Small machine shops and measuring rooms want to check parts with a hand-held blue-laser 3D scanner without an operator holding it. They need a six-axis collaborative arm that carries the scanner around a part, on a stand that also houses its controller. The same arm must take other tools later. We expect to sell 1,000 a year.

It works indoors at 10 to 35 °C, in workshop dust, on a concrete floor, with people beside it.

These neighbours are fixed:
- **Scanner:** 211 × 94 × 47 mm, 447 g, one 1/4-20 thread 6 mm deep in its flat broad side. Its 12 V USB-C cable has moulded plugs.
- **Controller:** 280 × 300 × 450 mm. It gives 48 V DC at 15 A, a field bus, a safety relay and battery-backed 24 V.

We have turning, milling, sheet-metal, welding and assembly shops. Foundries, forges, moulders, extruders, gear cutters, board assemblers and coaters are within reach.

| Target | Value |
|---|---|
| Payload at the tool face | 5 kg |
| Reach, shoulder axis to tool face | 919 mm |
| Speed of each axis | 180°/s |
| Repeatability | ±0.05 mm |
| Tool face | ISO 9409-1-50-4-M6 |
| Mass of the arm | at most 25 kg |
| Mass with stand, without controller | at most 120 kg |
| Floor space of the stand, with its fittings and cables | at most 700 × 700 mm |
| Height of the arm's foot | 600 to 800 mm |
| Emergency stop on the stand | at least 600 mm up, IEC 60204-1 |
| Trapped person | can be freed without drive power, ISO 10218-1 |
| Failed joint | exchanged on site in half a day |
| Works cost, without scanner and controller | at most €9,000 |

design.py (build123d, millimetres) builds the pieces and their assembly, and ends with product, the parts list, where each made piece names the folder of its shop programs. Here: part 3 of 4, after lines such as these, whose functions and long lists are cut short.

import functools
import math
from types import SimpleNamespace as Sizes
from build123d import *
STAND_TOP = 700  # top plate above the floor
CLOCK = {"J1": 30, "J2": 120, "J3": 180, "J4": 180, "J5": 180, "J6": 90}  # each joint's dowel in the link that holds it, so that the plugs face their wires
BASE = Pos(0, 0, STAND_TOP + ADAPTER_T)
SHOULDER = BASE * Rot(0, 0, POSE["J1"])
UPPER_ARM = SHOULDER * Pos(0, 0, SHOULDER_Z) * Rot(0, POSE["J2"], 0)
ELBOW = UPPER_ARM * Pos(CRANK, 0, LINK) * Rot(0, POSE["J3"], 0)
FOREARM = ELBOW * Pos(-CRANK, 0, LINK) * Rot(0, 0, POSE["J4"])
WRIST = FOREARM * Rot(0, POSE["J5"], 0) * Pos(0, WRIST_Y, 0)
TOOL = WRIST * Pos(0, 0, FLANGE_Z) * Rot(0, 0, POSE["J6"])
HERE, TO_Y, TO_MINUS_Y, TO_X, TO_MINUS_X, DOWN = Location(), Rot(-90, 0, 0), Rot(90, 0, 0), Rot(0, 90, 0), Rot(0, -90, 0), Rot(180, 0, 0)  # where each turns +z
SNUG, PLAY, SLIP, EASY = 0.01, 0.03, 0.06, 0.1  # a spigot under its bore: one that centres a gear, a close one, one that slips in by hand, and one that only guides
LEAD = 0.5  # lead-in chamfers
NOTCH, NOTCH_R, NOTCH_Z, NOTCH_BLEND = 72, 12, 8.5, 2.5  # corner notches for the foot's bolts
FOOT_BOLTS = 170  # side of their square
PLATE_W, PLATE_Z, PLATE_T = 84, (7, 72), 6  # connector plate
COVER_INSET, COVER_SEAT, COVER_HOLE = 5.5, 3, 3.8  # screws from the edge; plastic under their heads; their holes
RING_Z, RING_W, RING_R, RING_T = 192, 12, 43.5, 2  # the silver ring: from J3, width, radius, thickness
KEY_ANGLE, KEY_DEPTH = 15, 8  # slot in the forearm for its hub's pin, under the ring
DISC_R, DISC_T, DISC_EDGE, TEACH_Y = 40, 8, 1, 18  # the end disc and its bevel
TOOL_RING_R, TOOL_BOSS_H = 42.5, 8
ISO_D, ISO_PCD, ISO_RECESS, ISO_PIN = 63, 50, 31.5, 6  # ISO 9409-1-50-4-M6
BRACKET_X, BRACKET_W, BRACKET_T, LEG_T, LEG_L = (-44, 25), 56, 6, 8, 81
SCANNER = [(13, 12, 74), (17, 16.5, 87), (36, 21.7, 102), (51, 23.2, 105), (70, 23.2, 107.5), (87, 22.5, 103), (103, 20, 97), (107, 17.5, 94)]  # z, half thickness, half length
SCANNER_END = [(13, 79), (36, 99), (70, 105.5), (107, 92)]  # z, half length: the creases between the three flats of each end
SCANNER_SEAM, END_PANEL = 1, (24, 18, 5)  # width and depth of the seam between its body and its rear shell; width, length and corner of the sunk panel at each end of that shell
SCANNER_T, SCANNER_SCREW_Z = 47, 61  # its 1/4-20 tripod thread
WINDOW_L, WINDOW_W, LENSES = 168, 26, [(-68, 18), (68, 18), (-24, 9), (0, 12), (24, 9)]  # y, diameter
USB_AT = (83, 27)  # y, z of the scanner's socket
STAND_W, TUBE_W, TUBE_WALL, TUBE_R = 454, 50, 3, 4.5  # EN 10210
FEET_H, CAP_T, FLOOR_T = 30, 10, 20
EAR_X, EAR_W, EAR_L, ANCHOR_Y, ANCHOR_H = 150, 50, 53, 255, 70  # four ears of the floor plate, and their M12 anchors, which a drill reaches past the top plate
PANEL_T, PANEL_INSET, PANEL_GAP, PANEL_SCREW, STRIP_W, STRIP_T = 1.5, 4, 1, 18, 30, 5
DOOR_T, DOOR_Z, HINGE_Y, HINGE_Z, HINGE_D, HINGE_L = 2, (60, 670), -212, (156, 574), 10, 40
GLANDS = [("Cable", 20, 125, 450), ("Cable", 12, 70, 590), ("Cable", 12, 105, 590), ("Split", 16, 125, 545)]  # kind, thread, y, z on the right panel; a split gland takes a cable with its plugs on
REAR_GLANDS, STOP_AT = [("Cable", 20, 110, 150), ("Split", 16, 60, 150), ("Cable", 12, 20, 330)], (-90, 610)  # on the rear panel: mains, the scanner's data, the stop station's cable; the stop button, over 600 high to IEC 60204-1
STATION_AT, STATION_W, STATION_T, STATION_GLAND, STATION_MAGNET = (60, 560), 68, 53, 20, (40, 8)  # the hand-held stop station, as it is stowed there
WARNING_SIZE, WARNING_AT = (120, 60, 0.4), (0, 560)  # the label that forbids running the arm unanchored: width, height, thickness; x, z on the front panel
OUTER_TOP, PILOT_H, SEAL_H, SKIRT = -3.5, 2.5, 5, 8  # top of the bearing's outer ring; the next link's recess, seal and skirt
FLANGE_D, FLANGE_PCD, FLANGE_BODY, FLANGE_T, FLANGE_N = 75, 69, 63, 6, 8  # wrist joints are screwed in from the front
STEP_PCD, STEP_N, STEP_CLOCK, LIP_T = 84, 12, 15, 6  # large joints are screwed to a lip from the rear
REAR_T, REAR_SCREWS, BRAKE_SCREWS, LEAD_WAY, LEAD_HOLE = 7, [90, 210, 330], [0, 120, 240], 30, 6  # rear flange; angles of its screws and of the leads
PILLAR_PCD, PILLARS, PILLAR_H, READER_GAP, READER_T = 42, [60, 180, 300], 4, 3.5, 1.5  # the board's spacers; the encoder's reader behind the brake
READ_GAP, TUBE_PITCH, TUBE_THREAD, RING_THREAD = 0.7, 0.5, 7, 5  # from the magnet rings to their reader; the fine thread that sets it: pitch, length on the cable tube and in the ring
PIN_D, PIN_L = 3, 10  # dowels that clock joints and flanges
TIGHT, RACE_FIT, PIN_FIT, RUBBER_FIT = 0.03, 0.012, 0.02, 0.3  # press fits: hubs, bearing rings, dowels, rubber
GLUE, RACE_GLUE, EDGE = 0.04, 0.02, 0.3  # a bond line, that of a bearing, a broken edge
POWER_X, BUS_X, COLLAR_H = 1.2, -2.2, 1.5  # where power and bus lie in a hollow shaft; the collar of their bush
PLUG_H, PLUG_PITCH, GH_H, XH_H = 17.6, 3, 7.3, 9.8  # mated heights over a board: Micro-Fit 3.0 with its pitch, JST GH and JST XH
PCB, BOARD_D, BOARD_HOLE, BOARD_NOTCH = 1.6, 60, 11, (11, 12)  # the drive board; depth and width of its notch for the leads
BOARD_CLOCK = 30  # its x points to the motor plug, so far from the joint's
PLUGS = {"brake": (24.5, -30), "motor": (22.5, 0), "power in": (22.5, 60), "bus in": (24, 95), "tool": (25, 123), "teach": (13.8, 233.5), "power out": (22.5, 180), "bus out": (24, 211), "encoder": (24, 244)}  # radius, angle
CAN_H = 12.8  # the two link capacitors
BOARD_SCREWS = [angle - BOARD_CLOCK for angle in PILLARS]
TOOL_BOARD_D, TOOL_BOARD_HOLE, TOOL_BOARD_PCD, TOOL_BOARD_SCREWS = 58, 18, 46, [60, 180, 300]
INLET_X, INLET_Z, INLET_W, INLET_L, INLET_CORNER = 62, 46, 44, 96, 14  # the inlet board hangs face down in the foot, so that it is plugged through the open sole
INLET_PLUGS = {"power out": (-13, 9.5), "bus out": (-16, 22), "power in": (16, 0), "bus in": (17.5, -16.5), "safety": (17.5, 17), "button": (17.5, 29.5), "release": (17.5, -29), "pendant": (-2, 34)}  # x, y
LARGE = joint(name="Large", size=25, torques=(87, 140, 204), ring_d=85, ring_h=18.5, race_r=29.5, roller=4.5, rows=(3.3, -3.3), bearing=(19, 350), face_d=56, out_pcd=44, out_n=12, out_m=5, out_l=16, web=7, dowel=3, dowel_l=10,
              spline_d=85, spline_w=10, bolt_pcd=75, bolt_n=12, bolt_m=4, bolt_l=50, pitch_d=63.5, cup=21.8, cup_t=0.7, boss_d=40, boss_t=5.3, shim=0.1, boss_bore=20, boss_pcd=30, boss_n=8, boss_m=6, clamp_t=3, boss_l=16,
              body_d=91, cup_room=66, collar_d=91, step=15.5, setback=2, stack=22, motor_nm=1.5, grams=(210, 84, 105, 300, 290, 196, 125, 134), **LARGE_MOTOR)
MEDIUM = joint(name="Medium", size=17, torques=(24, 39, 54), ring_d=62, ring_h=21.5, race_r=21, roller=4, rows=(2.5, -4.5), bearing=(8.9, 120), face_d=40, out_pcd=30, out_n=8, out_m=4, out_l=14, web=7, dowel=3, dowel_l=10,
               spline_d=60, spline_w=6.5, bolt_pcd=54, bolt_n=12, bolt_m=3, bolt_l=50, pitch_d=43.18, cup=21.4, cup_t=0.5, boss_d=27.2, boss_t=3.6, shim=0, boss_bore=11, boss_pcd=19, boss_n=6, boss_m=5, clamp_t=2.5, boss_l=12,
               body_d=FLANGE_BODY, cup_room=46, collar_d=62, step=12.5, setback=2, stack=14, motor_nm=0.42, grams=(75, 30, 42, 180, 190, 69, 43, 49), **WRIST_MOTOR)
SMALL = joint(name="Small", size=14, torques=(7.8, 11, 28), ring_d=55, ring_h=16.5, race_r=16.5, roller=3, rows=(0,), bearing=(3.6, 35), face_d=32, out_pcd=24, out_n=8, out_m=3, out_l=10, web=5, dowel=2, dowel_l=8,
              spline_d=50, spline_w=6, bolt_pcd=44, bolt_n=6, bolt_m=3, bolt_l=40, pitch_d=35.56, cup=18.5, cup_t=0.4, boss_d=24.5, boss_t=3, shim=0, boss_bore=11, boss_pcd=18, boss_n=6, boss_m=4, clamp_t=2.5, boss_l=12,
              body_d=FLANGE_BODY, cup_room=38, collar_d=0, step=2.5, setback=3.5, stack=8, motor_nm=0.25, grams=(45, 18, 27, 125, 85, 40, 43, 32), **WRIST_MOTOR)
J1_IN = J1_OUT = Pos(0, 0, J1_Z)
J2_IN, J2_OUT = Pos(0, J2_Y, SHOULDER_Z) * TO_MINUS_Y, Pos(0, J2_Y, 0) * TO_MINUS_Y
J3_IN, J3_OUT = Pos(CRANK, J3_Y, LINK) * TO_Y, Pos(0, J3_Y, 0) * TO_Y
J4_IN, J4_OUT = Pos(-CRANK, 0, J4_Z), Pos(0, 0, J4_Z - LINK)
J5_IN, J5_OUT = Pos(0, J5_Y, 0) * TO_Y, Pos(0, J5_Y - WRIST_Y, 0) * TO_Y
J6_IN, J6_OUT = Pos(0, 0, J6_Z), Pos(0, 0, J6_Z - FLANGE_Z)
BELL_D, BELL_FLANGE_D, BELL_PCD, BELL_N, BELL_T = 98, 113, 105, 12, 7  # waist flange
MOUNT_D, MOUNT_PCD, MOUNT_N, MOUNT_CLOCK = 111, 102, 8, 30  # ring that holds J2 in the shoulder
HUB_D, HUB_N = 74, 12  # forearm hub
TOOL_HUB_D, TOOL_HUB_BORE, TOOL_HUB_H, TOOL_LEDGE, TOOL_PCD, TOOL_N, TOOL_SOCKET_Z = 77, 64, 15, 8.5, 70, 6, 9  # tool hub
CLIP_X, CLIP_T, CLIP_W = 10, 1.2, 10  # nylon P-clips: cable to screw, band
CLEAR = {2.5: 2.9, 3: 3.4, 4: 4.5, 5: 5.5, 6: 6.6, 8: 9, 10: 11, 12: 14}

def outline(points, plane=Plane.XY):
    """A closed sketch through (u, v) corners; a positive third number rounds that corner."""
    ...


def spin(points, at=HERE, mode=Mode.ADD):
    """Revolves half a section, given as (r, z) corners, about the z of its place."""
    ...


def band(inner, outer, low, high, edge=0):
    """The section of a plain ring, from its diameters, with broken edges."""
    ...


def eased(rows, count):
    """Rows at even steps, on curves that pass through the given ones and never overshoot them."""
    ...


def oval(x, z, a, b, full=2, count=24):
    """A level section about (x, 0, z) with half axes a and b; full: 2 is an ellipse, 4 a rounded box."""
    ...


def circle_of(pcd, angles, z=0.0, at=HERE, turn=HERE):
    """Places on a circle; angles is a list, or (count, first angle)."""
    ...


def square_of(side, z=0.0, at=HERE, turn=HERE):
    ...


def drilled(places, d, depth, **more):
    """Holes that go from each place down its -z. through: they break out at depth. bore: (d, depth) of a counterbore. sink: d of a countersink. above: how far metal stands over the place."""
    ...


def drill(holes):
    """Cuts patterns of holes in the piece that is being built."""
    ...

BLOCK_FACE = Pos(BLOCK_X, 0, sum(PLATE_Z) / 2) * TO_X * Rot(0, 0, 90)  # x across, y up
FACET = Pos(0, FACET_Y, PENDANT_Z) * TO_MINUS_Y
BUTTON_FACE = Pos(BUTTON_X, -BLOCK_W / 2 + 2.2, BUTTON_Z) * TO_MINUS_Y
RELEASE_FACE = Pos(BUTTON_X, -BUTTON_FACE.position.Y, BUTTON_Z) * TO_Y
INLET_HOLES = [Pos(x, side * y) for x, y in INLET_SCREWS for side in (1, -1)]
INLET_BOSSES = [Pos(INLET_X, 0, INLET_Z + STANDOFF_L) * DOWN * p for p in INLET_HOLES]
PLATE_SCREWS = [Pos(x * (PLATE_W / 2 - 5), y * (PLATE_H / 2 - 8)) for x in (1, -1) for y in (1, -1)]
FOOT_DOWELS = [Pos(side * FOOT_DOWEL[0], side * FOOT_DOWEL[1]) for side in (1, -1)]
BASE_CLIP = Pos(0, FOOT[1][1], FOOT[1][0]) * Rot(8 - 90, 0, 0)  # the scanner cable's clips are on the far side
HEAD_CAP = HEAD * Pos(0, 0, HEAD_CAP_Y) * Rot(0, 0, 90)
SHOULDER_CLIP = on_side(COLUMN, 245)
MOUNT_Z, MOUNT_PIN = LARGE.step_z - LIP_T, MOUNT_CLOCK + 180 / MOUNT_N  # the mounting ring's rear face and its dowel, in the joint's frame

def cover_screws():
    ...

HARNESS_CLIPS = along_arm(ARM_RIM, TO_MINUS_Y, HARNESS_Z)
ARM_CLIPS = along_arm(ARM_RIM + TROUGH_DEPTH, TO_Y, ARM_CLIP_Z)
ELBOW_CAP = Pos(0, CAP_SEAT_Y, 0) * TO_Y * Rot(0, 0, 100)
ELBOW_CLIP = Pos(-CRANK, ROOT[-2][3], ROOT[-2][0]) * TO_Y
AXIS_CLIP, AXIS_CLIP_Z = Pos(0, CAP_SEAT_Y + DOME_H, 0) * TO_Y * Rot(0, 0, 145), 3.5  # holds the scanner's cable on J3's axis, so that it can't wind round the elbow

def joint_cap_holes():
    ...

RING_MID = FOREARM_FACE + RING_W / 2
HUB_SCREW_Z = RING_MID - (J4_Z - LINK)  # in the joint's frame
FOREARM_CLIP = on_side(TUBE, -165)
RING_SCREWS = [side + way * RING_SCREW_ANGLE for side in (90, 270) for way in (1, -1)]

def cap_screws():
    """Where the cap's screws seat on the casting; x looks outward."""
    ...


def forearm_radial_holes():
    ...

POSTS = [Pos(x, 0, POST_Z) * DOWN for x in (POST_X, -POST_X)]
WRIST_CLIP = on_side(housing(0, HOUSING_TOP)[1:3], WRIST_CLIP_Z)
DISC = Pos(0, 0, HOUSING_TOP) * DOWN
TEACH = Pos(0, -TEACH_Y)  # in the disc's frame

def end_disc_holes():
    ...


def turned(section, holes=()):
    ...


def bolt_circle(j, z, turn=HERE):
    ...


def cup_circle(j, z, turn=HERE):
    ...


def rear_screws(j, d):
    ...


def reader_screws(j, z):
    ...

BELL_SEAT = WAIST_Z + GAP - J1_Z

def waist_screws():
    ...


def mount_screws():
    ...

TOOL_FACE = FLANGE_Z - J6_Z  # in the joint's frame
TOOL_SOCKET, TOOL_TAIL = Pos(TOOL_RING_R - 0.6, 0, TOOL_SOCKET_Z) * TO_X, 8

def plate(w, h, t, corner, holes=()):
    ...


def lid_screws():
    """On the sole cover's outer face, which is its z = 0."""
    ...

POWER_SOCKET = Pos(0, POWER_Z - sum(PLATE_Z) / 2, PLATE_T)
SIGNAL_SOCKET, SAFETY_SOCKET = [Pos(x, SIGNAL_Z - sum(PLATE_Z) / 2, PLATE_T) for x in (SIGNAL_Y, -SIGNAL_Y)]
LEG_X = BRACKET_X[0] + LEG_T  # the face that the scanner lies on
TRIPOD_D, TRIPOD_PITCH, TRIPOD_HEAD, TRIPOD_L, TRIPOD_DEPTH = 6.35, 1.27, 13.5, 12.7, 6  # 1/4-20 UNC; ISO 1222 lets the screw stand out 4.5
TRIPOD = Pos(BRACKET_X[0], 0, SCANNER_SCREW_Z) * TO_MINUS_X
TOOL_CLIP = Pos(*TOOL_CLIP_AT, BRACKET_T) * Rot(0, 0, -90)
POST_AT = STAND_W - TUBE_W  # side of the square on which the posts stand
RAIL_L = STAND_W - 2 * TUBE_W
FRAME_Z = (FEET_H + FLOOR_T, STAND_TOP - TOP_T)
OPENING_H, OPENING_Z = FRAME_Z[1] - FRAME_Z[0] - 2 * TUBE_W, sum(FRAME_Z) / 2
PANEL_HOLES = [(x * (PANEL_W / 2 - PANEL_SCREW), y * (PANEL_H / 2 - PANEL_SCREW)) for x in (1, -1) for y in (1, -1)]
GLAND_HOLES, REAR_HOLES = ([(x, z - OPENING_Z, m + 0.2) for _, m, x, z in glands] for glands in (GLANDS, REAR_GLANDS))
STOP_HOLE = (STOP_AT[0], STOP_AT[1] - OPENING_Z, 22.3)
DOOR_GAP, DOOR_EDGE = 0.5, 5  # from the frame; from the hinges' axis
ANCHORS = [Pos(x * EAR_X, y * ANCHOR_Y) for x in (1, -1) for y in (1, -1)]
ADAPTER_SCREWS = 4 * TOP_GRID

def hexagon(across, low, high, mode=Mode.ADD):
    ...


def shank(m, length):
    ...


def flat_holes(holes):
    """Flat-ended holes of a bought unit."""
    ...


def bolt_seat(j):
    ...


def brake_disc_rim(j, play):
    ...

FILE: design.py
def make_brake(j):
    """Mounting plate, armature, springs and coil."""
    cavity = brake_disc_rim(j, 0.1)
    rim = (j.brake_d - 2 * EASY) / 2
    with BuildPart() as brake:
        spin([(cavity[0][0], j.brake_z), *cavity, (cavity[0][0], j.coder_z), (rim, j.coder_z, -EDGE), (rim, j.brake_z, -EDGE)])
        with BuildSketch(Plane(Rot(0, 0, LEAD_WAY) * Pos(0, 0, j.coder_z))):
            SlotCenterPoint((j.brake_pcd / 2 + 5, 0), (j.brake_pcd / 2, 0), LEAD_HOLE)
        extrude(amount=j.brake_h, mode=Mode.SUBTRACT)
        drill([drilled(circle_of(j.brake_pcd, BRAKE_SCREWS, j.coder_z, turn=DOWN), CLEAR[3], j.brake_h)])
    return brake.part


def make_brake_disc(j):
    rim = brake_disc_rim(j, 0)
    return turned([(j.brake_bore / 2, j.brake_z - 0.5, -EDGE), (rim[0][0], j.brake_z - 0.5), *rim, (rim[0][0], j.brake_z - 7.5), (j.brake_bore / 2, j.brake_z - 7.5)])


def make_motor_ring(j):
    hub, rim, end, face = j.brake_bore / 2 + 2, j.magnet_d / 2, j.coder_z - 0.5, j.reader_z + READ_GAP
    return turned([(j.coder_bore / 2, j.coder_z + 3, -EDGE), (hub, j.coder_z + 3), (hub, j.coder_z - 1), (rim, j.coder_z - 1), (rim, face), (j.coder_d / 2 + 0.5, face), (j.coder_d / 2 + 0.5, end), (j.coder_bore / 2, end)])


def make_output_encoder_ring(j):
    """Its hub screws onto the cable tube, which sets the reading gap, and slides in the end cap's bearing. A pin key takes the two slots in its end."""
    pilot, hub, top, end = (j.tube_d + SLIP) / 2, (j.steady.ball_d - SNUG) / 2, READER_GAP - 1, j.tube_z[0] - j.reader_z
    with BuildPart() as ring:
        spin([(pilot, top, -EDGE), (j.coder_d / 2, top), (j.coder_d / 2, READ_GAP), (hub, READ_GAP), (hub, end, -EDGE), (j.tube_d / 2, end), (j.tube_d / 2, end + RING_THREAD), (pilot, end + RING_THREAD)])
        with Locations((0, 0, end)):
            Box(j.coder_d, 2, 2, mode=Mode.SUBTRACT)
    return ring.part


def make_encoder_reader(j):
    with BuildPart() as reader:
        with BuildSketch():
            Circle(j.reader_d / 2)
            Circle(j.steady.ball_d / 2 + 0.5, mode=Mode.SUBTRACT)
            with Locations(*circle_of(PILLAR_PCD, PILLARS)):
                Circle(2.7 / 2, mode=Mode.SUBTRACT)
            with Locations(*reader_screws(j, 0)):
                Circle((j.reader_m + 0.2) / 2, mode=Mode.SUBTRACT)
        extrude(amount=-READER_T)
    return reader.part


def lip_seal(shaft, seat, back, high):
    """Its open side is toward -z, or toward +z if high is negative."""
    rim, lip, way = (seat + RUBBER_FIT) / 2, (shaft - RUBBER_FIT) / 2, math.copysign(1, high)
    section = [(lip + 0.9, 0), (rim, 0, -EDGE), (rim, abs(high)), (rim - 1.1, abs(high)), (rim - 1.1, 1.2), (lip + 1.4, 1.2), (lip + 1.1, abs(high) - 0.5), (lip, abs(high) - 0.5), (lip, abs(high) - 1.5)]
    return turned([(r, back - way * z, *edge) for r, z, *edge in section])


def make_lip_seal(j):
    return lip_seal(j.ring_d, j.ring_d + 6, -PILOT_H, SEAL_H)


def make_shaft_seal(j):
    """Keeps the gear's grease from the motor and the dry brake."""
    return lip_seal(j.ball_d, j.seal_d, j.front_z + 1, -j.seal_w)


def make_v_ring(j):
    """Form A, as fitted: it sits on the cable tube, and its lip on the rotor's front face keeps the gear's grease from the encoders."""
    r = j.tube_d / 2
    bore_r = r - 0.5  # it is stretched onto the tube
    return turned([(bore_r, 1.4), (r + 0.9, 1.4), (r + 2.9, 0), (r + 3.3, 0), (r + 1.3, 1.9), (r + 3, 1.9), (r + 3, 3), (r + 1.5, 4.5), (bore_r, 4.5)])


# ---------------------------------------------------------------- bought: sockets, plugs and buttons; each seats on z = 0
def fluted(d, low, high, count):
    """Cuts the grip of a coupling nut."""
    with BuildSketch(Plane.XY.offset(low), mode=Mode.PRIVATE) as flutes:
        with PolarLocations(d / 2, count):
            Rectangle(1, 1)
    extrude(flutes.sketch, high - low, mode=Mode.SUBTRACT)


def make_socket(thread, tail, flange, high, mate, deep):
    return turned([(0, -tail), (thread / 2, -tail, -LEAD), (thread / 2, 0), (flange / 2, 0), (flange / 2, high, -0.4), (mate / 2, high), (mate / 2, high - deep), (0, high - deep)])


def make_signal_plug():
    with BuildPart() as plug:
        spin([(0, -8.5), (6, -8.5, -0.4), (6, 0), (8, 0, -0.4), (8, 9), (7, 9), (7, 11), (8, 11), (8, 41), (6, 42), (6, 47, -1), (0, 47)])
        fluted(16, 1, 9, 18)
    return plug.part


def make_power_socket():
    return turned([(0, -16), (10, -16, -LEAD), (10, 0), (13, 0), (13, 3), (11.5, 3), (11.5, 15, -LEAD), (0, 15)])


def make_power_plug_shell():
    with BuildPart() as shell:
        spin([(11.5, 4), (13, 4, -0.6), (13, 28, -1), (11, 28), (11, 31), (12, 31), (12, 47), (0, 47), (0, 15), (11.5, 15)])
        fluted(26, 8, 22, 24)
        fluted(24, 32, 46, 12)
    return shell.part


def make_power_plug_boot():
    with BuildPart() as boot:
        spin([(0, 47), (12.5, 47, -LEAD), (12.5, 68), (10.5, 73), (10.5, 86), (9.5, 87), (9.5, 96), (10.5, 96), (10.5, 99, -LEAD), (0, 99)])
        for z in range(50, 66, 4):
            spin(band(23.8, 26, z, z + 1.5), mode=Mode.SUBTRACT)  # grip rings
    return boot.part


PENDANT_FLANGE, PENDANT_INSERT = 3, (16, -7)  # height of the pendant socket's flange; diameter and floor of its bore


def make_pendant_socket():
    """Its flange has a hinge block above and an eye beside it."""
    d, floor = PENDANT_INSERT
    with BuildPart() as socket:
        spin([(0, -14), (11, -14, -LEAD), (11, 0), (16.5, 0), (16.5, PENDANT_FLANGE), (d / 2, PENDANT_FLANGE), (d / 2, floor), (0, floor)])
        extrude(outline([(-13, 9), (13, 9), (8, 19.5, 1), (-8, 19.5, 1)], Plane.XY.offset(1.5)), 6)
        with Locations(*circle_of(36, [-45], 4)):
            Box(6, 4, 4)
        spin(band(0, 33.4, PENDANT_FLANGE, 10), mode=Mode.SUBTRACT)
    return socket.part


def make_bridging_plug():
    """The socket's cap, with a thumb tab below. Its contacts bridge the pendant's two stop channels."""
    d, floor = PENDANT_INSERT
    with BuildPart() as plug:
        spin([(0, floor), ((d + TIGHT) / 2, floor, -LEAD), ((d + TIGHT) / 2, PENDANT_FLANGE), (16.5, PENDANT_FLANGE), (16.5, 8, -LEAD), (14, 8), (14, 10, -1), (0, 10)])
        extrude(outline([(-9, -12), (0, -21, 2), (9, -12)], Plane.XY.offset(4.5)), 3)
        with Locations((0, 0, 10)):
            Box(16, 12, 2)
            Box(12, 8, 3, mode=Mode.SUBTRACT)
    return plug.part


def make_button(thread, head, high, depth):
    return turned([(0, -depth), (thread / 2 - 1, -depth), (thread / 2 - 1, 4 - depth), (thread / 2, 4 - depth), (thread / 2, 0), (head / 2, 0), (head / 2, high, -0.8), (0.34 * head, high), (0.34 * head, high - 1),
                   (0.32 * head, high - 1), (0.32 * head, high + 0.3, -0.2), (0, high + 0.3)])


def make_gland(m, across, high, cable):
    with BuildPart() as gland:
        spin([(cable / 2, -8), (m / 2, -8, -LEAD), (m / 2, 0), (m / 2, 7), (0.55 * across, 7), (0.55 * across, high, 0.2 * across), (cable / 2, high)])
        hexagon(across, 0, 5)
        spin(band(0, cable, -9, high), mode=Mode.SUBTRACT)
    return gland.part


# ---------------------------------------------------------------- bought: emergency stop button, to its data sheet
STOP_D = 22  # threaded body in the hole
STOP_COLLAR = 29.5  # collar diameter
STOP_COLLAR_H = 11  # collar height
STOP_HEAD = 40  # mushroom head diameter
STOP_HEAD_H = 19  # head height
STOP_RISE = 39  # head's top above the panel, without a key
STOP_TRAVEL = 5  # travel to the latch
STOP_KEY_D = 0  # lock barrel in the head, 0 for twist release
STOP_PANEL = 2  # panel thickness that it is drawn for
STOP_MAX_PANEL = 5  # thickest panel
STOP_NUT = 29  # fixing ring diameter
STOP_NUT_H = 6  # fixing ring height
STOP_DEEP = 47  # depth behind the panel's front, without solder tabs
STOP_BLOCK_W = 10  # width of one contact block
STOP_BLOCK_L = 38  # length of the contact blocks
STOP_BLOCKS = 2  # contact blocks side by side
STOP_SCREW = 5.5  # head of a terminal screw, turned from behind (0: solder tabs)
STOP_TERM_W = 0  # solder tab's width (0: screw terminals)
STOP_TERM_T = 0  # solder tab's thickness
STOP_TERM_L = 0  # solder tab's length


def make_stop_body():
    with BuildPart() as body:
        Cylinder(STOP_COLLAR / 2, STOP_COLLAR_H, align=(Align.CENTER, Align.CENTER, Align.MIN))
        fillet(body.edges().group_by(Axis.Z)[-1], 1.2)
        Cylinder(STOP_D / 2, STOP_MAX_PANEL + STOP_NUT_H + 2, rotation=(180, 0, 0), align=(Align.CENTER, Align.CENTER, Align.MIN))
        with Locations((0, 0, STOP_COLLAR_H)):
            Cylinder(0.41 * STOP_D + 0.15, 2 * STOP_TRAVEL + 2, mode=Mode.SUBTRACT)  # the head's stem slides here
    return body.part


def make_stop_station():
    """The same button in a box, whose front is z = 0, with a gland below and a pot magnet in its back."""
    with BuildPart() as station:
        with BuildSketch():
            RectangleRounded(STATION_W, STATION_W, 6)
        extrude(amount=-STATION_T)
        fillet(station.edges().group_by(Axis.Z)[-1], 2)
        add(make_stop_body())
        spin([(0, 0), (8, 0), (8, STATION_GLAND, 3), (0, STATION_GLAND)], Pos(0, -STATION_W / 2, -STATION_T / 2) * TO_MINUS_Y)
        add(make_station_magnet(), mode=Mode.SUBTRACT)
    return station.part


def make_station_magnet():
    return turned(band(0, STATION_MAGNET[0], -STATION_T, STATION_MAGNET[1] - STATION_T))


def make_stop_head():
    with BuildPart() as head:
        with Locations((0, 0, STOP_RISE - STOP_HEAD_H / 2)):
            Cylinder(STOP_HEAD / 2, STOP_HEAD_H)
        fillet(head.edges().group_by(Axis.Z)[-1], 0.5 * STOP_HEAD_H)
        fillet(head.edges().group_by(Axis.Z)[0], 1.5)
        with Locations((0, 0, STOP_COLLAR_H - 0.8)):
            Cylinder(0.41 * STOP_D, STOP_RISE - STOP_COLLAR_H - 2, align=(Align.CENTER, Align.CENTER, Align.MIN))
        if STOP_KEY_D:
            with Locations((0, 0, STOP_RISE - 1)):
                Cylinder(STOP_KEY_D / 2, 5, align=(Align.CENTER, Align.CENTER, Align.MIN))
            with Locations((0, 0, STOP_RISE + 4)):
                Box(2, 0.55 * STOP_KEY_D, 6, mode=Mode.SUBTRACT)  # keyway
        else:
            with BuildSketch(Plane.XY.offset(STOP_RISE)):  # arrows that show the way to turn
                for a in (0, 120, 240):
                    SlotArc(CenterArc((0, 0), 0.19 * STOP_HEAD, a, 60), 0.035 * STOP_HEAD)
                    with Locations(Location((0.19 * STOP_HEAD * math.cos(math.radians(a)), 0.19 * STOP_HEAD * math.sin(math.radians(a)), 0), (0, 0, a + 30))):
                        RegularPolygon(0.07 * STOP_HEAD, 3)
            extrude(amount=-0.7, mode=Mode.SUBTRACT)
    return head.part

def make_stop_nut():
    with BuildPart() as nut:
        with Locations((0, 0, -STOP_PANEL - STOP_NUT_H / 2)):
            Cylinder(STOP_NUT / 2, STOP_NUT_H)
            with PolarLocations(STOP_NUT / 2, 12):
                Cylinder(0.05 * STOP_NUT, STOP_NUT_H, mode=Mode.SUBTRACT)
            Cylinder(STOP_D / 2, STOP_NUT_H, mode=Mode.SUBTRACT)
    return nut.part


def make_stop_contacts():
    top = -STOP_MAX_PANEL - STOP_NUT_H - 2
    with BuildPart() as contacts:
        with Locations((0, 0, top - 3)):
            Box(STOP_COLLAR, STOP_COLLAR, 6)  # coupling on the body's end
        fillet(contacts.edges().filter_by(Axis.Z), 2)
        with Locations((0, 0, (top - 6 - STOP_DEEP) / 2)):
            with GridLocations(STOP_BLOCK_W, 0, STOP_BLOCKS, 1):
                Box(STOP_BLOCK_W - 0.3, STOP_BLOCK_L, STOP_DEEP + top - 6)
        if STOP_SCREW:
            with GridLocations(STOP_BLOCK_W, STOP_BLOCK_L, STOP_BLOCKS, 2):
                with Locations((0, 0, 8 - STOP_DEEP)):
                    Box(4.5, 12, 4.5, mode=Mode.SUBTRACT)  # the wire goes in at the block's end
            with GridLocations(STOP_BLOCK_W, STOP_BLOCK_L - 10, STOP_BLOCKS, 2):
                with Locations((0, 0, -STOP_DEEP)):
                    Cylinder(STOP_SCREW / 2 + 0.5, 6, mode=Mode.SUBTRACT)
                with Locations((0, 0, 2.2 - STOP_DEEP)):
                    Cylinder(STOP_SCREW / 2, 2.4)  # terminal screw, sunk
                with Locations((0, 0, 1 - STOP_DEEP)):
                    Box(STOP_SCREW, 1, 1.6, mode=Mode.SUBTRACT)
        else:
            with Locations((0, 0, -STOP_DEEP - STOP_TERM_L / 2)):
                with GridLocations(STOP_BLOCK_W, STOP_BLOCK_L - 1.6 * STOP_TERM_W, STOP_BLOCKS, 2):
                    Box(STOP_TERM_W, STOP_TERM_T, STOP_TERM_L)
    return contacts.part


# ---------------------------------------------------------------- bought: scanner and the stand's fittings
SCANNER_X = LEG_X + SCANNER_T / 2


def make_scanner():
    face = SCANNER[-1][0]
    with BuildPart() as scanner:
        loft([oval(SCANNER_X, z, thick, long, 5, 40) for z, thick, long in eased(SCANNER, 12)])
        extrude(outline([(side * y, z) for side in (1, -1) for z, y in SCANNER_END[::side]], Plane.YZ.offset(SCANNER_X)), SCANNER_T, both=True, mode=Mode.INTERSECT)
        (low, near), (high, far) = SCANNER_END[:2]
        with BuildSketch(*[Plane((SCANNER_X, side * (near + far) / 2, (low + high) / 2), (-side, 0, 0), (0, side * (high - low), near - far)) for side in (1, -1)]):
            with Locations((0, 3)):
                RectangleRounded(*END_PANEL)
        extrude(amount=-SCANNER_SEAM, mode=Mode.SUBTRACT)
        z, thick, long = SCANNER[2]
        with BuildSketch(Plane.XY.offset(z)):
            with Locations((SCANNER_X, 0)):
                Rectangle(3 * thick, 3 * long)
            add(Pos(0, 0, -z) * oval(SCANNER_X, z, thick - SCANNER_SEAM, far - SCANNER_SEAM, 5, 40), mode=Mode.SUBTRACT)
        extrude(amount=SCANNER_SEAM, mode=Mode.SUBTRACT)
        with BuildSketch(Plane.YZ.offset(LEG_X)):
            with Locations((0, SCANNER_SCREW_Z)):
                SlotOverall(40, 16)
        extrude(amount=4)
        with BuildSketch(Plane.XY.offset(face)):
            with Locations((SCANNER_X, 0)):
                RectangleRounded(WINDOW_W, WINDOW_L, 9)
        extrude(amount=-1.5, mode=Mode.SUBTRACT)
        with BuildSketch(Plane.XY.offset(SCANNER[0][0] + 1)):
            with Locations(*[(SCANNER_X, y) for y in (-60, -48, 48, 60)]):
                Circle(4)
        extrude(amount=-1.8)  # four keys
        with Locations((SCANNER_X, USB_AT[0] + 10, USB_AT[1])):
            Box(13, 20, 7, mode=Mode.SUBTRACT)
        flat_holes([*(drilled([Pos(SCANNER_X, y, face)], d, 9) for y, d in LENSES), drilled([TRIPOD * Pos(0, 0, -LEG_T)], TRIPOD_D, TRIPOD_DEPTH)])
    return scanner.part


def make_scanner_window():
    with BuildPart() as window:
        with BuildSketch():
            RectangleRounded(WINDOW_W - 0.2, WINDOW_L - 0.2, 8.9)
        extrude(amount=1.2)
    return window.part


def make_usb_plug():
    with BuildPart() as plug:
        with BuildSketch():
            SlotOverall(12.9, 6.9)
        extrude(amount=26)
    return plug.part


def make_levelling_foot():
    with BuildPart() as foot:
        spin([(0, -24), (25, -24), (25, -20, -1), (9, -10), (5, -10), (5, 50, -0.8), (0, 50)])
        hexagon(13, -6, 0)
    return foot.part


def make_floor_anchor():
    """Its 100 mm in the floor are not drawn"""
    return turned([(0, 0), (6, 0), (6, ANCHOR_H, -0.8), (0, ANCHOR_H)])


def make_hinge_pin():
    with BuildPart() as half:
        spin([(0, -HINGE_L / 2), (HINGE_D / 2, -HINGE_L / 2, 3.6), (HINGE_D / 2, 0), (2.75, 0), (2.75, 14, -0.8), (0, 14)])
        extrude(outline([(0, -2), (HINGE_D / 2, -2), (HINGE_D / 2, 2), (0, 2)]), -16)  # the lug that is welded to the post
    return half.part


def make_hinge_socket():
    r = HINGE_D / 2 - 0.1
    with BuildPart() as half:
        spin([(0, 0), (r, 0), (r, HINGE_L / 2, 3.6), (0, HINGE_L / 2)])
        extrude(outline([(0, 0), (HINGE_D / 2 - DOOR_GAP, 0), (HINGE_D / 2 - DOOR_GAP, DOOR_EDGE), (0, DOOR_EDGE)]), 16)  # the lug that is welded to the door
        spin(band(0, 5.6, 0, 15), mode=Mode.SUBTRACT)
    return half.part


def make_warning_label():
    return plate(*WARNING_SIZE, 4)


def make_pot_magnet():
    return turned([*shank(5, 8), (2.5, 0), (6.5, 0), (6.5, PANEL_INSET + PANEL_T + DOOR_GAP, -EDGE), (0, PANEL_INSET + PANEL_T + DOOR_GAP)])


# ---------------------------------------------------------------- where each copy goes, on which body, and in what order
PLACES, BODIES, JOINS, SCREWS = {}, {"stand": []}, [], {}
LINKS = ["stand", "shoulder", "upper arm", "elbow", "forearm", "wrist", "tool"]
FRONT, REAR = (0, 0, 1), (0, 0, -1)


def point(at, *p):
    return [round(v, 3) for v in (at * Pos(*p)).position]


def way(at, direction=FRONT):
    return [round(v, 6) for v in (at * Pos(*direction)).position - at.position]


def book(name, body, *places):
    """Copies of a piece on a body; gives their names."""
    known = PLACES.setdefault(name, [])
    names = [f"{name}-{len(known) + k + 1}" for k in range(len(places))]
    known.extend(places)
    BODIES.setdefault(body, []).extend(names)
    return names


def put(names, at=HERE, side=FRONT, travel=30):
    return {"put": names, "from": way(at, side), "travel": travel}


def group(name, steps):
    return {"group": name, "steps": steps}


def join(names, to, how):
    JOINS.extend([name, to[0], how] for name in names)
    return names


def each(name, body, places, travel=30):
    """Steps for copies that come in along their own z; those that come the same way share a step."""
    steps = {}
    for copy, place in zip(book(name, body, *places), places):
        steps.setdefault(tuple(round(v, 3) for v in way(place)), put([], place, FRONT, travel))["put"].append(copy)
    return list(steps.values())


def screws(kind, m, length, body, places, at=HERE):
    name = f"{kind} screw M{m}x{length}"  # all are set with thread lock, but those that clamp PC-ABS have a nylon patch
    SCREWS[name] = {"bought": f"{dict(Cap='ISO4762', Button='ISO7380', Countersunk='ISO10642')[kind]} M{m}x{length}", "finish": "stainless steel" if kind == "Button" else "blackened steel"}
    return each(name, body, [at * p for p in places], length + 12)


def raised(places, by):
    return [p * Pos(0, 0, by) for p in places]


def clip(body, at):
    return [*each("Cable clip 4", body, [at]), *screws("Button", 4, 8, body, raised([at], 2 * CLIP_T))]


def dowel(body, place, into):
    """Presses a clocking dowel, which stands on a place, into a piece."""
    return join(book(f"Dowel {PIN_D}x{PIN_L}", body, *place), into, "press")


def axis(n, j, held, turning, rated, peak):
    """A joint in the robot: its fixed side, as it is clocked, and its output side."""
    at = held * Rot(0, 0, CLOCK[f"J{n}"])
    return Sizes(name=f"J{n}", j=j, seat=held, at=at, out=turning, on=LINKS[n - 1], moves=LINKS[n], rotor=f"J{n} rotor", board=at * Pos(0, 0, j.board_z) * DOWN * Rot(0, 0, BOARD_CLOCK), rated=rated, peak=peak)


AXES = J1, J2, J3, J4, J5, J6 = [axis(1, LARGE, BASE * J1_IN, SHOULDER * J1_OUT, 110, 200), axis(2, LARGE, SHOULDER * J2_IN, UPPER_ARM * J2_OUT, 110, 200),
                                 axis(3, LARGE, UPPER_ARM * J3_IN, ELBOW * J3_OUT, 70, 160), axis(4, MEDIUM, ELBOW * J4_IN, FOREARM * J4_OUT, 25, 54),
                                 axis(5, MEDIUM, FOREARM * J5_IN, WRIST * J5_OUT, 25, 54), axis(6, SMALL, WRIST * J6_IN, TOOL * J6_OUT, 10, 28)]


def plug_of(a, plug):
    """The place of a plug on a drive board's face; x looks outward."""
    return a.board * Rot(0, 0, PLUGS[plug][1]) * Pos(PLUGS[plug][0], 0, PCB)


def cartridge(a):
    """One joint, built and run in on the bench.

    Both hubs are pressed on while the shaft's ends are open, so that no ball carries the force: the brake's with the front shoulder on a sleeve, then the wave generator with the rear end on an anvil.
    The long screws are tightened while the rotor turns, with the brake lifted and sealant on the housings' faces.
    The output encoder's ring is screwed to a depth gauge that stands on the brake's back, where the end cap seats, and locked with a thread lock that a key undoes cold: the gap holds within 0.17.
    The encoders are zeroed in a jig that takes the two dowels.
    In service the end cap slides off, the brake draws off its hub over both magnet rings, and with the output's ring unscrewed the gear opens to the front.
    """
    j, at, size, drive = a.j, a.at, a.j.name, a.j.drive
    shared = at * Pos(0, 0, j.front_z - MEDIUM.front_z if j is SMALL else 0)  # the small joint takes the medium one's shaft, flange, brake and end cap
    a.ring, outer = book(f"{size} output ring", a.moves, a.out), book(f"{size} bearing outer ring", a.on, at)
    a.cup, tube = book(f"{size} flexspline", a.moves, a.out), book(f"{drive} cable tube", a.moves, a.out * Pos(0, 0, j.tube_z[0]))
    clamp = j.boss_z - j.clamp_t
    shim = [put(book("Friction shim", a.moves, a.out * Pos(0, 0, -j.ring_h - j.shim)), at, REAR)] if j.shim else []
    output = [put(a.ring + outer, at), *shim, put(a.cup, at, REAR), put(book(f"{size} clamp ring", a.moves, a.out * Pos(0, 0, clamp)), at, REAR, 40),
              *screws("Cap", j.boss_m, j.boss_l, a.moves, cup_circle(j, clamp, DOWN), a.out), put(join(tube, a.ring, "glue"), at, REAR, 60),
              put(join(book(f"{drive} V-ring", a.moves, a.out * Pos(0, 0, j.cam_z + j.cam_l)), tube, "press"), at, REAR, 100),
              put(join(book(f"Dowel {j.dowel}x{j.dowel_l}", a.moves, *circle_of(j.out_pcd, [180 / j.out_n], -j.dowel_l / 2, a.out)), a.ring, "press"), at)]
    shaft, a.magnets = book(f"{drive} rotor shaft", a.rotor, shared), book(f"{size} motor rotor", a.rotor, at)
    bearings = [join(book(f"{drive} rotor bearing inner", a.rotor, at * Pos(0, 0, z)), shaft, "press") + book(f"{drive} rotor bearing outer", a.on, at * Pos(0, 0, z)) for z in (j.front_z - j.ball_w, j.spring_z)]
    rotor = [put(shaft, at), put(join(a.magnets, shaft, "glue"), at, REAR, 60), put(bearings[0], at), put(bearings[1], at, REAR, 40)]
    housing, gear_housing, a.stator = book(f"{size} motor housing", a.on, at), book(f"{size} gear housing", a.on, at), book(f"{size} motor stator", a.on, at)
    join(bearings[0][1:], housing, "glue")
    a.cam = join(book(f"{size} wave generator", a.rotor, at), shaft, "press")
    pin = dowel(a.on, circle_of(STEP_PCD, [0], j.step_z - PIN_L / 2, at), housing) if j is LARGE else dowel(a.on, circle_of(FLANGE_PCD, [0], j.top_z - PIN_L, at), gear_housing)
    rear, cap, board = book(f"{drive} rear flange", a.on, shared), book(f"{drive} end cap", a.on, shared), book("Drive board", a.on, a.board)
    flange = [put(rear, at), put(join(book("Lead sleeve", a.on, *circle_of(j.brake_pcd, [LEAD_WAY], j.brake_z, at)), rear, "glue"), at), put(book(f"{drive} wave washer", a.on, at * Pos(0, 0, j.spring_z - j.spring_h)), at)]
    steady = book(f"{drive} tube bearing inner", a.moves, a.out * Pos(0, 0, j.tube_z[0])) + join(book(f"{drive} tube bearing outer", a.on, at * Pos(0, 0, j.tube_z[0])), cap, "glue")
    end = [put(cap, at), put(steady, at, REAR), put(book(f"{drive} encoder reader", a.on, at * Pos(0, 0, j.reader_z)), at), *screws("Cap", j.reader_m, 5, a.on, reader_screws(j, j.reader_z), at)]
    coder = book(f"{drive} output encoder ring", a.moves, a.out * Pos(0, 0, j.reader_z))
    brake = book(f"{drive} brake", a.on, shared) + join(book(f"{drive} brake disc", a.rotor, shared), shaft, "press")  # only the hub is pressed on; the lining floats on its spline
    plugs = book("Motor connector", a.on, plug_of(a, "motor")) + book("Power connector", a.on, plug_of(a, "power in"), plug_of(a, "power out"))
    electronics = [put(board, at), put(join(plugs, board, "solder"), at, REAR), put(join(book("Board grommet", a.on, a.board), board, "snap"), at, REAR)]
    return [group(f"{a.name} output", output), group(f"{a.name} shaft", rotor), group(f"{a.name} flange", flange), group(f"{a.name} end", end), group(f"{a.name} board", electronics), group(a.name, [
        put(housing, at), put(join(a.stator, housing, "glue") + book(f"{size} motor windings", a.on, at), at, REAR, 70), put([f"@{a.name} shaft"], at, REAR, 90), put([f"@{a.name} flange"], at, REAR, 40),
        *screws("Countersunk", 2.5, 8, a.on, rear_screws(j, j.barrel_d - 0.4), at), put(brake, at, REAR), put(join(book(f"{drive} shaft seal", a.on, shared), housing, "press"), at), put(a.cam, at),
        put(book(f"{size} circular spline", a.on, at), at), put(gear_housing, at, FRONT, 40), put([f"@{a.name} output"], at, FRONT, 130), *screws("Cap", j.bolt_m, j.bolt_l, a.on, bolt_circle(j, bolt_seat(j)), at),
        put(pin, at, REAR if j is LARGE else FRONT, 60), put(join(book(f"{drive} motor encoder ring", a.rotor, shared), shaft, "glue"), at, REAR), put(coder, at, REAR), put([f"@{a.name} end"], at, REAR),
        *screws("Cap", 3, j.brake_screw, a.on, circle_of(j.brake_pcd, BRAKE_SCREWS, j.end_z + 3.2, turn=DOWN), at), put(join(book("Thermal pad", a.on, a.board), cap, "glue"), at, REAR),
        *each("Board spacer", a.on, circle_of(PILLAR_PCD, PILLARS, j.end_z, at, DOWN)), put([f"@{a.name} board"], at, REAR), *screws("Cap", 2.5, 10, a.on, circle_of(PILLAR_PCD, BOARD_SCREWS, PCB), a.board)])]


def sealed(a, link):
    """Presses a joint's lip seal and cable bush into the piece that goes on its output."""
    return [put(join(book(f"{a.j.name} lip seal", a.moves, a.out), link, "press"), a.out, REAR, 60), put(join(book(f"{a.j.name} cable bush", a.moves, a.out), link, "press"), a.out, REAR, 60)]


def output_screws(a):
    return screws("Cap", a.j.out_m, a.j.out_l, a.moves, circle_of(a.j.out_pcd, (a.j.out_n, 0), a.j.web), a.out)


def lip_screws(a):
    return screws("Cap", 4, 12, a.on, circle_of(STEP_PCD, (STEP_N, STEP_CLOCK), MOUNT_Z, turn=DOWN), a.seat)


def from_the_front(a):
    return [put([f"@{a.name}"], a.at, FRONT, 140), *screws("Cap", 3, 12, a.on, circle_of(FLANGE_PCD, (FLANGE_N, 22.5), a.j.top_z), a.seat)]


SIDES = [Rot(0, 0, turn) * Pos(0, -STAND_W / 2, OPENING_Z) * TO_MINUS_Y for turn in (0, 90, 180, 270)]  # front, right, back, left; z looks outward
PANELS = raised(SIDES, -PANEL_INSET - PANEL_T)
GLAND_PLACES = [at * Pos(x, y, PANEL_T) for at, holes in zip(PANELS[1:], (GLAND_HOLES, REAR_HOLES)) for x, y, _ in holes]
STOP = PANELS[2] * Pos(*STOP_HOLE[:2], PANEL_T)
STATION = PANELS[2] * Pos(STATION_AT[0], STATION_AT[1] - OPENING_Z, PANEL_T + STATION_T)
WARNING = PANELS[0] * Pos(WARNING_AT[0], WARNING_AT[1] - OPENING_Z, PANEL_T)
HINGES = [Pos(-STAND_W / 2 - HINGE_D / 2, HINGE_Y, z) for z in HINGE_Z]


def stand():
    floor, posts = book("Floor plate", "stand", Pos(0, 0, FEET_H)), book("Post", "stand", *square_of(POST_AT, FRAME_Z[0]))
    steps = [put(floor), put(join(posts, floor, "weld"))]
    for k, side in enumerate(SIDES):
        left, right = posts[(k + 2) % 4], posts[(k + 3) % 4]
        rails = book("Rail", "stand", *[side * Pos(-RAIL_L / 2, y * (OPENING_H + TUBE_W) / 2, -TUBE_W / 2) * TO_X for y in (1, -1)])
        strips = book("Panel strip", "stand", *[PANELS[k] * Rot(0, 0, turn) * Pos((RAIL_L - STRIP_W) / 2, 0, -STRIP_T) for turn in ((180, 0) if k < 3 else (180,))])
        JOINS.extend([*([rail, post, "weld"] for rail in rails for post in (left, right)), *([strip, post, "weld"] for strip, post in zip(strips, (left, right)))])
        steps += [put(rails, side, FRONT, 60), put(strips, side)]
    caps = book("Post cap", "stand", *square_of(POST_AT, FRAME_Z[1] - CAP_T))
    JOINS.extend([cap, post, "weld"] for cap, post in zip(caps, posts))
    steps += [put(caps), put(join(book("Hinge pin", "stand", *HINGES), posts[2:], "weld"), SIDES[3])]
    feet = [put(book("Levelling foot", "stand", *square_of(POST_AT, 24))), put(book("Foot nut", "stand", *square_of(POST_AT, FEET_H - 5)), travel=60)]
    steps = [group("frame", steps), *(step for k in range(4) for step in (group(f"foot {k + 1}", [{**s, "put": s["put"][k:k + 1]} for s in feet]),)), put(["@frame"]), put([f"@foot {k + 1}" for k in range(4)], side=REAR, travel=60)]
    steps += [put(book("Floor anchor", "stand", *ANCHORS), travel=80), put(book("Anchor nut", "stand", *raised(ANCHORS, FEET_H - 10.8)), side=REAR),  # each ear is clamped between two nuts, at the level that the feet set
              put(book("Anchor washer", "stand", *raised(ANCHORS, FRAME_Z[0]))), put(book("Anchor nut", "stand", *raised(ANCHORS, FRAME_Z[0] + 2.5)))]
    fitted = [[put(book(name, "stand", at), at)] for name, at in zip(("Panel", "Gland panel", "Rear panel"), PANELS)]
    fitted[0] += [put(join(book("Warning label", "stand", WARNING), ["Panel-1"], "glue"), WARNING)]
    for k, ((kind, m, _, _), at) in enumerate(zip(GLANDS + REAR_GLANDS, GLAND_PLACES)):
        fitted[1 if k < len(GLANDS) else 2] += [*each(f"{kind} gland M{m}", "stand", [at]), *each(f"Gland nut M{m}", "stand", [at * Pos(0, 0, -PANEL_T) * DOWN])]
    fitted[2] += [put(book("Stop button", "stand", STOP) + book("Stop button head", "stop button", STOP), STOP), put(book("Stop button nut", "stand", STOP * Pos(0, 0, STOP_PANEL - PANEL_T)), STOP, REAR),
                  put(book("Stop button contacts", "stand", STOP), STOP, REAR)]
    for k, (bench, at) in enumerate(zip(fitted, PANELS), 1):
        steps += [group(f"side {k}", bench), put([f"@side {k}"], at, FRONT, 70), *screws("Button", 5, 8, "stand", [Pos(x, y, PANEL_T) for x, y in PANEL_HOLES], at)]
    steps += [put(book("Stop station", "stand", STATION) + join(book("Stop station magnet", "stand", STATION), ["Rear panel-1"], "magnet") + book("Stop station head", "stop station", STATION), STATION)]
    steps += each("Door magnet", "stand", [PANELS[3] * Pos(x, y) for x, y in PANEL_HOLES[2:]])
    door = book("Door", "door", SIDES[3] * Pos(0, sum(DOOR_Z) / 2 - OPENING_Z, DOOR_GAP))
    steps += [group("door", [put(door), put(join(book("Hinge socket", "door", *HINGES), door, "weld"), side=(0, -1, 0))]), {"put": ["@door"], "path": [[0, 0, 16], [0, 3, 0], [-40, 0, 0]]}]
    adapter = book("Adapter plate", "stand", Pos(0, 0, STAND_TOP))
    return [*steps, put(book("Top plate", "stand", Pos(0, 0, FRAME_Z[1]))), *screws("Countersunk", 10, 20, "stand", square_of(POST_AT, STAND_TOP)), put(adapter),
            *screws("Countersunk", 6, 20, "stand", square_of(ADAPTER_SCREWS), BASE), put(join(book("Dowel 6x12", "stand", *[BASE * p * Pos(0, 0, -7) for p in FOOT_DOWELS]), adapter, "press"))]


PLATE, INLET = BASE * BLOCK_FACE, BASE * Pos(INLET_X, 0, INLET_Z) * DOWN
INLET_OUT = INLET * Pos(*INLET_PLUGS["power out"], PCB)


def foot():
    """The base with J1 and the shoulder. All its leads are plugged through the open sole; nothing hangs on the cover."""
    bell, shoulder, lid = book("Waist flange", "shoulder", J1.out), book("Shoulder", "shoulder", SHOULDER), BASE * Pos(0, 0, 0.3)
    inlet = book("Inlet board", "stand", INLET)
    return [group("waist flange", [put(bell), *sealed(J1, bell), put(dowel("shoulder", circle_of(BELL_PCD, [0], BELL_SEAT - BELL_T, J1.out), bell), side=REAR)]),
            group("waist", [put(["@J1"]), put(["@waist flange"], travel=40), *output_screws(J1), put(shoulder, travel=50), *screws("Cap", 4, 14, "shoulder", waist_screws(), J1.out),
                            put(join(book("Rating label", "shoulder", SHOULDER), shoulder, "glue"), SHOULDER, (0, -1, 0))]),
            group("inlet", [put(inlet), put(join(book("Power connector", "stand", INLET_OUT), inlet, "solder"), INLET)]),
            group("foot", [put(book("Base", "stand", BASE)), put(["@waist"], travel=140), *lip_screws(J1), *each("Pendant socket", "stand", [BASE * FACET]), *each("Power button", "stand", [BASE * BUTTON_FACE]),
                           *each("Brake release button", "stand", [BASE * RELEASE_FACE]), *each("Connector plate", "stand", [PLATE]), *screws("Countersunk", 4, 12, "stand", raised(PLATE_SCREWS, PLATE_T), PLATE),
                           *each("Power socket", "stand", [PLATE * POWER_SOCKET]), *each("Signal socket", "stand", [PLATE * SIGNAL_SOCKET]), *each("Safety socket", "stand", [PLATE * SAFETY_SOCKET]),
                           *each("Inlet standoff", "stand", [BASE * p for p in INLET_BOSSES], 90), put(["@inlet"], INLET, FRONT, 60), *screws("Cap", 3, 6, "stand", raised(INLET_HOLES, PCB), INLET),
                           put(book("Sole cover", "stand", lid), side=REAR), *screws("Countersunk", 3, 8, "stand", lid_screws(), lid)]),
            put(["@foot"]), put(book("Foot washer", "stand", *square_of(FOOT_BOLTS, NOTCH_Z, BASE)), travel=80), *screws("Cap", 8, 18, "stand", square_of(FOOT_BOLTS, NOTCH_Z + 1.6), BASE)]


TOOL_BOARD = J6.out * Pos(0, 0, TOOL_LEDGE)


def arm():
    upper, elbow, hub = book("Upper arm", "upper arm", UPPER_ARM), book("Elbow", "elbow", ELBOW), book("Forearm hub", "forearm", J4.out)
    wrist, tool_hub, flange, ring = book("Wrist housing", "wrist", WRIST), book("Tool hub", "tool", J6.out), book("Tool flange", "tool", J6.out), book("Mounting ring", "shoulder", J2.seat)
    halves = [FOREARM * Pos(0, 0, RING_MID) * Rot(0, 0, turn) for turn in (0, 180)]
    return [group("shoulder joint", [put(["@J2"]), put(ring, J2.at, REAR, 90), *lip_screws(J2), put(dowel("shoulder", circle_of(MOUNT_PCD, [MOUNT_PIN], LARGE.step_z - PIN_L, J2.seat), ring), J2.at, REAR)]),
            put(["@shoulder joint"], J2.at, FRONT, 120), *screws("Cap", 5, 16, "shoulder", mount_screws(), J2.seat),
            group("upper arm", [put(upper), *sealed(J2, upper), put(["@J3"], J3.at, FRONT, 100), *lip_screws(J3)]), put(["@upper arm"], J2.at, FRONT, 140), *output_screws(J2),
            group("elbow", [put(elbow), *sealed(J3, elbow)]), put(["@elbow"], J3.at, FRONT, 130), *output_screws(J3), *from_the_front(J4),
            group("forearm hub", [put(hub), *sealed(J4, hub), put(dowel("forearm", circle_of(HUB_D - 12, [KEY_ANGLE], HUB_SCREW_Z, J4.out, TO_X), hub), J4.out * Rot(0, 0, KEY_ANGLE) * TO_X)]), put(["@forearm hub"], J4.at), *output_screws(J4),
            put(book("Forearm", "forearm", FOREARM), FOREARM), *screws("Countersunk", 3, 10, "forearm", forearm_radial_holes()[0].places, FOREARM), *from_the_front(J5),
            group("wrist", [put(wrist), *sealed(J5, wrist)]), put(["@wrist"], J5.at), *output_screws(J5), *from_the_front(J6),
            group("tool hub", [put(tool_hub), *sealed(J6, tool_hub)]), put(["@tool hub"], J6.at), *output_screws(J6),
            *each("Tool board", "tool", [TOOL_BOARD]), *screws("Cap", 2.5, 6, "tool", circle_of(TOOL_BOARD_PCD, TOOL_BOARD_SCREWS, PCB), TOOL_BOARD),
            group("tool flange", [put(flange), *each("Tool socket", "tool", [J6.out * TOOL_SOCKET]), put(dowel("tool", circle_of(TOOL_PCD, [180], TOOL_FACE - TOOL_BOSS_H - PIN_L, J6.out), flange), J6.at)]),
            put(["@tool flange"], J6.at), *screws("Cap", 3, 8, "tool", circle_of(TOOL_PCD, (TOOL_N, 30), TOOL_FACE - TOOL_BOSS_H - 3.2), J6.out),
            *each("Cable clip 7", "upper arm", [UPPER_ARM * p for p in HARNESS_CLIPS]), *screws("Button", 4, 8, "upper arm", raised(HARNESS_CLIPS, 2 * CLIP_T), UPPER_ARM),
            put(book("Arm cover", "upper arm", UPPER_ARM), J2.at, FRONT, 50), *screws("Cap", 3, 10, "upper arm", raised(cover_screws(), COVER_SEAT), UPPER_ARM),
            *(step for on, at in (("shoulder", SHOULDER * HEAD_CAP), ("elbow", ELBOW * ELBOW_CAP)) for step in (*each("Joint cap", on, [at]), *screws("Button", 3, 8, on, joint_cap_holes()[0].places, at))),
            *(put(book("Ring half", "forearm", at), at, (1, 0, 0), 50) for at in halves), *screws("Button", 2.5, 6, "forearm", circle_of(2 * RING_R, RING_SCREWS, RING_MID, turn=TO_X), FOREARM),
            put(book("Forearm cap", "forearm", FOREARM), J5.at, REAR, 80), *screws("Cap", 3, 10, "forearm", raised(cap_screws(), COVER_SEAT), FOREARM),
            *each("Cap post", "wrist", [WRIST * p for p in POSTS], 40),
            group("wrist cap", [*each("End disc", "wrist", [WRIST * DISC]), *each("Teach button", "wrist", [WRIST * DISC * TEACH * Pos(0, 0, DISC_T - 1)]), put(book("Wrist cap", "wrist", WRIST), J6.at)]),
            put(["@wrist cap"], J6.at, REAR, 110),  # the button's lead is plugged into J6's board while the cap is held beside the wrist
            *screws("Cap", 4, 12, "wrist", raised(end_disc_holes()[0].places, -4.2), WRIST * DISC)]


USB_PLUG = TOOL * Pos(SCANNER_X, *USB_AT) * TO_Y
OUTER_CLIPS = [("wrist", WRIST * WRIST_CLIP), ("forearm", FOREARM * FOREARM_CLIP), ("elbow", ELBOW * ELBOW_CLIP), *(("upper arm", UPPER_ARM * p) for p in ARM_CLIPS[::-1]), ("shoulder", SHOULDER * SHOULDER_CLIP), ("stand", BASE * BASE_CLIP)]


def scanner():
    body, bracket = book("Scanner", "tool", TOOL), book("Scanner bracket", "tool", TOOL)
    pin = join(book("Dowel 6x12", "tool", *circle_of(ISO_PCD, [180], -6, TOOL)), bracket, "press")
    return [group("bracket", [put(bracket), put(pin, TOOL, REAR), *clip("tool", TOOL * TOOL_CLIP)]), put(["@bracket"], TOOL), *screws("Cap", 6, 14, "tool", circle_of(ISO_PCD, (4, 45), BRACKET_T), TOOL),
            put(body + book("Scanner window", "tool", TOOL * Pos(SCANNER_X, 0, SCANNER[-1][0] - 1.5)), TOOL, (1, 0, 0), 80), *each("Tripod screw", "tool", [TOOL * TRIPOD]),
            put(join(book("USB plug", "tool", USB_PLUG), body, "press"), USB_PLUG),  # it is plugged in and held by its locking screws
            *(step for on, at in OUTER_CLIPS for step in clip(on, at)), put(join(book("Adhesive clip", "elbow", ELBOW * AXIS_CLIP), ["Joint cap-2"], "glue"), J3.at),
            put(book("Power plug", "stand", PLATE * POWER_SOCKET) + book("Power plug boot", "stand", PLATE * POWER_SOCKET), PLATE), *each("Signal plug", "stand", raised([PLATE * SIGNAL_SOCKET], 4)),
            *each("Safety plug", "stand", raised([PLATE * SAFETY_SOCKET], 4)), put(join(book("Bridging plug", "stand", BASE * FACET), ["Pendant socket-1"], "press"), BASE * FACET)]


ORDER = [*stand(), *(step for a in AXES for step in cartridge(a)), *foot(), *arm(), *scanner()]

# ---------------------------------------------------------------- cables
BEND, ARCH, OVER_CAN = 3.1, 6.1, 2.7  # bend radius in diameters; how far over a Micro-Fit plug its wires turn, and thin wires over the link capacitors
SPARE_R, SPARE_Y = 23, 38.5  # the turn of spare wire under the elbow's cap, which lets J4 be plugged in before it goes into the elbow
TEACH_R, TEACH_Z = 27, -66  # the turn of the teach button's lead under the wrist cap, 230 long in all
LOOP_Y, SLACK_Y = 190, 82  # the scanner cable's loops for J6 and J5 stand out so far on the far side


def corners_of(runs):
    """Each run is a body, a frame and corners in that frame. A fourth number is the radius of a bow that hangs free between its neighbours."""
    corners = [(body, Vector(point(at, *p[:3])), p[3:]) for body, at, *points in runs for p in points]
    return corners, [(b[1] - a[1]).normalized() for a, b in zip(corners, corners[1:])]

def cable(d, finish, *runs):
    """A cable through corners, which are rounded."""
    corners, ways = corners_of(runs)
    through = [(*corners[0][:2], ways[0])]
    for last, (body, p, bow), then, before, after in zip(corners, corners[1:], corners[2:], ways, ways[1:]):
        reach = (bow[0] if bow else BEND * d) * math.tan(math.radians(before.get_angle(after)) / 2)
        through += [(last[0] if bow else body, p - before * reach, before), (then[0] if bow else body, p + after * reach, after)] if reach > 0.5 else [(body, p, after)]
    through.append((*corners[-1][:2], ways[-1]))
    kept = [now for last, now in zip([None, *through], through) if not last or (now[1] - last[1]).dot(now[2]) > 0.3]
    return {"d": d, "finish": finish, "through": [[body, [round(v, 2) for v in p], [round(v, 4) for v in heading]] for body, p, heading in kept]}


def wires(d, contacts, *runs, plugged=True):
    """Loose wires side by side, from the Micro-Fit plug that the first run stands on. contacts: colour and place in pitches."""
    (corners, ways), plug = corners_of(runs), Plane(runs[0][1])
    for colour, u, v in contacts:
        side, path = plug.x_dir * u + plug.y_dir * v, []
        for k, ((body, p, bow), before, after) in enumerate(zip(corners, [ways[0], *ways], [*ways, ways[-1]])):
            lead = side.dot(after) / (1 + before.dot(after))
            mitre, turned_side = side - before * lead, side - (before + after) * lead
            spread = side if k < 2 else turned_side if plugged and k > len(corners) - 3 else Vector()
            path.append((body, HERE, (*(p + mitre * d + spread * (PLUG_PITCH - d)), *bow)))
            side = turned_side
        yield cable(d, f"{colour} rubber", *path)


def polar(r, angle, z=0.0):
    return r * math.cos(math.radians(angle)), r * math.sin(math.radians(angle)), z


def arch(plug):
    """Heights over a drive board's underside: where the wires leave a plug, and where they turn."""
    return (PCB + PLUG_H, PCB + PLUG_H + ARCH) if plug in ("motor", "power in", "power out") else (PCB + GH_H, PCB + CAN_H + OVER_CAN)


def out_of(a, plug):
    return a.on, plug_of(a, plug), *((0, 0, z - PCB) for z in arch(plug))


def into(a, plug):
    body, at, *points = out_of(a, plug)
    return body, at, *points[::-1]


def through_joint(a, plug, x, beyond):
    """From a plug of a drive board in a free arch, which gives as the wires twist, and down the hollow shaft to a corner beyond the output face."""
    return out_of(a, plug), (a.on, a.board, (x, 0, arch(plug)[1]), (x, 0, -PILLAR_H)), (a.moves, a.board, (x, 0, a.j.board_z + 15), (x, 0, a.j.board_z - beyond))


def clipped(body, at, d, beside=0.0, sense=1):
    return body, at, *((beside - CLIP_X, y * sense, d / 2 + CLIP_T) for y in (-14, 14))


def harness(kind):
    """The runs of the power wires or of the bus wires, from the inlet board to J6."""
    power, start, end = kind == "power", f"{kind} out", f"{kind} in"
    x, beside, top = (POWER_X, -1.2, arch(end)[1]) if power else (BUS_X, 2.2, arch(end)[1])

    def above(a, link):
        return (link.inverse() * a.board * Pos(*polar(*PLUGS[end], top))).position

    low = above(J1, INLET).Z
    inlet = (INLET_OUT, (0, 0, PLUG_H), (0, 0, low - PCB)) if power else (INLET, (*INLET_PLUGS[start], PCB + GH_H), (*INLET_PLUGS[start], low), (-46, 44, low))
    yield ("stand", *inlet), into(J1, end)
    head = [polar(44, 152, 8), polar(24, 150, 8), polar(23, 148, top)] if power else [polar(46, 140, 3), polar(39, 105, 7)]
    yield *through_joint(J1, start, x, 40), ("shoulder", SHOULDER, (3 * beside, 28, 285)), (J2.on, J2.board, *head), into(J2, end)
    yield *through_joint(J2, start, x, 19), *(clipped("upper arm", UPPER_ARM * p, 7, beside) for p in HARNESS_CLIPS), ("upper arm", UPPER_ARM, (36 + 9 * beside, above(J3, UPPER_ARM).Y, 352)), into(J3, end)
    spare = [(u, SPARE_Y + angle / 130, v) for angle in range(-320, 81, 50) for u, v, _ in [polar(SPARE_R + 1.2 * beside, angle)]]
    yield *through_joint(J3, start, x, 13), ("elbow", ELBOW, *spare, (-20 + 2 * beside, 33.5, 33 + beside), (-32 + 3 * beside, 30, 47 + beside)), into(J4, end)
    yield *through_joint(J4, start, x, 60), ("forearm", FOREARM, (3 * beside, -15, -72), *([(-12, -35, -34), (-17, above(J5, FOREARM).Y, -26)] if power else [(11, -26, -36), (14, above(J5, FOREARM).Y, -34)])), into(J5, end)
    yield *through_joint(J5, start, x, 21), ("wrist", WRIST, (beside * 1.5, -34.5, -30), (beside * 1.5, -33, above(J6, WRIST).Z)), into(J6, end)


POWER_WIRES = [("black" if u < 0 else "red", u, v) for u in (-0.5, 0.5) for v in (-0.5, 0.5)]
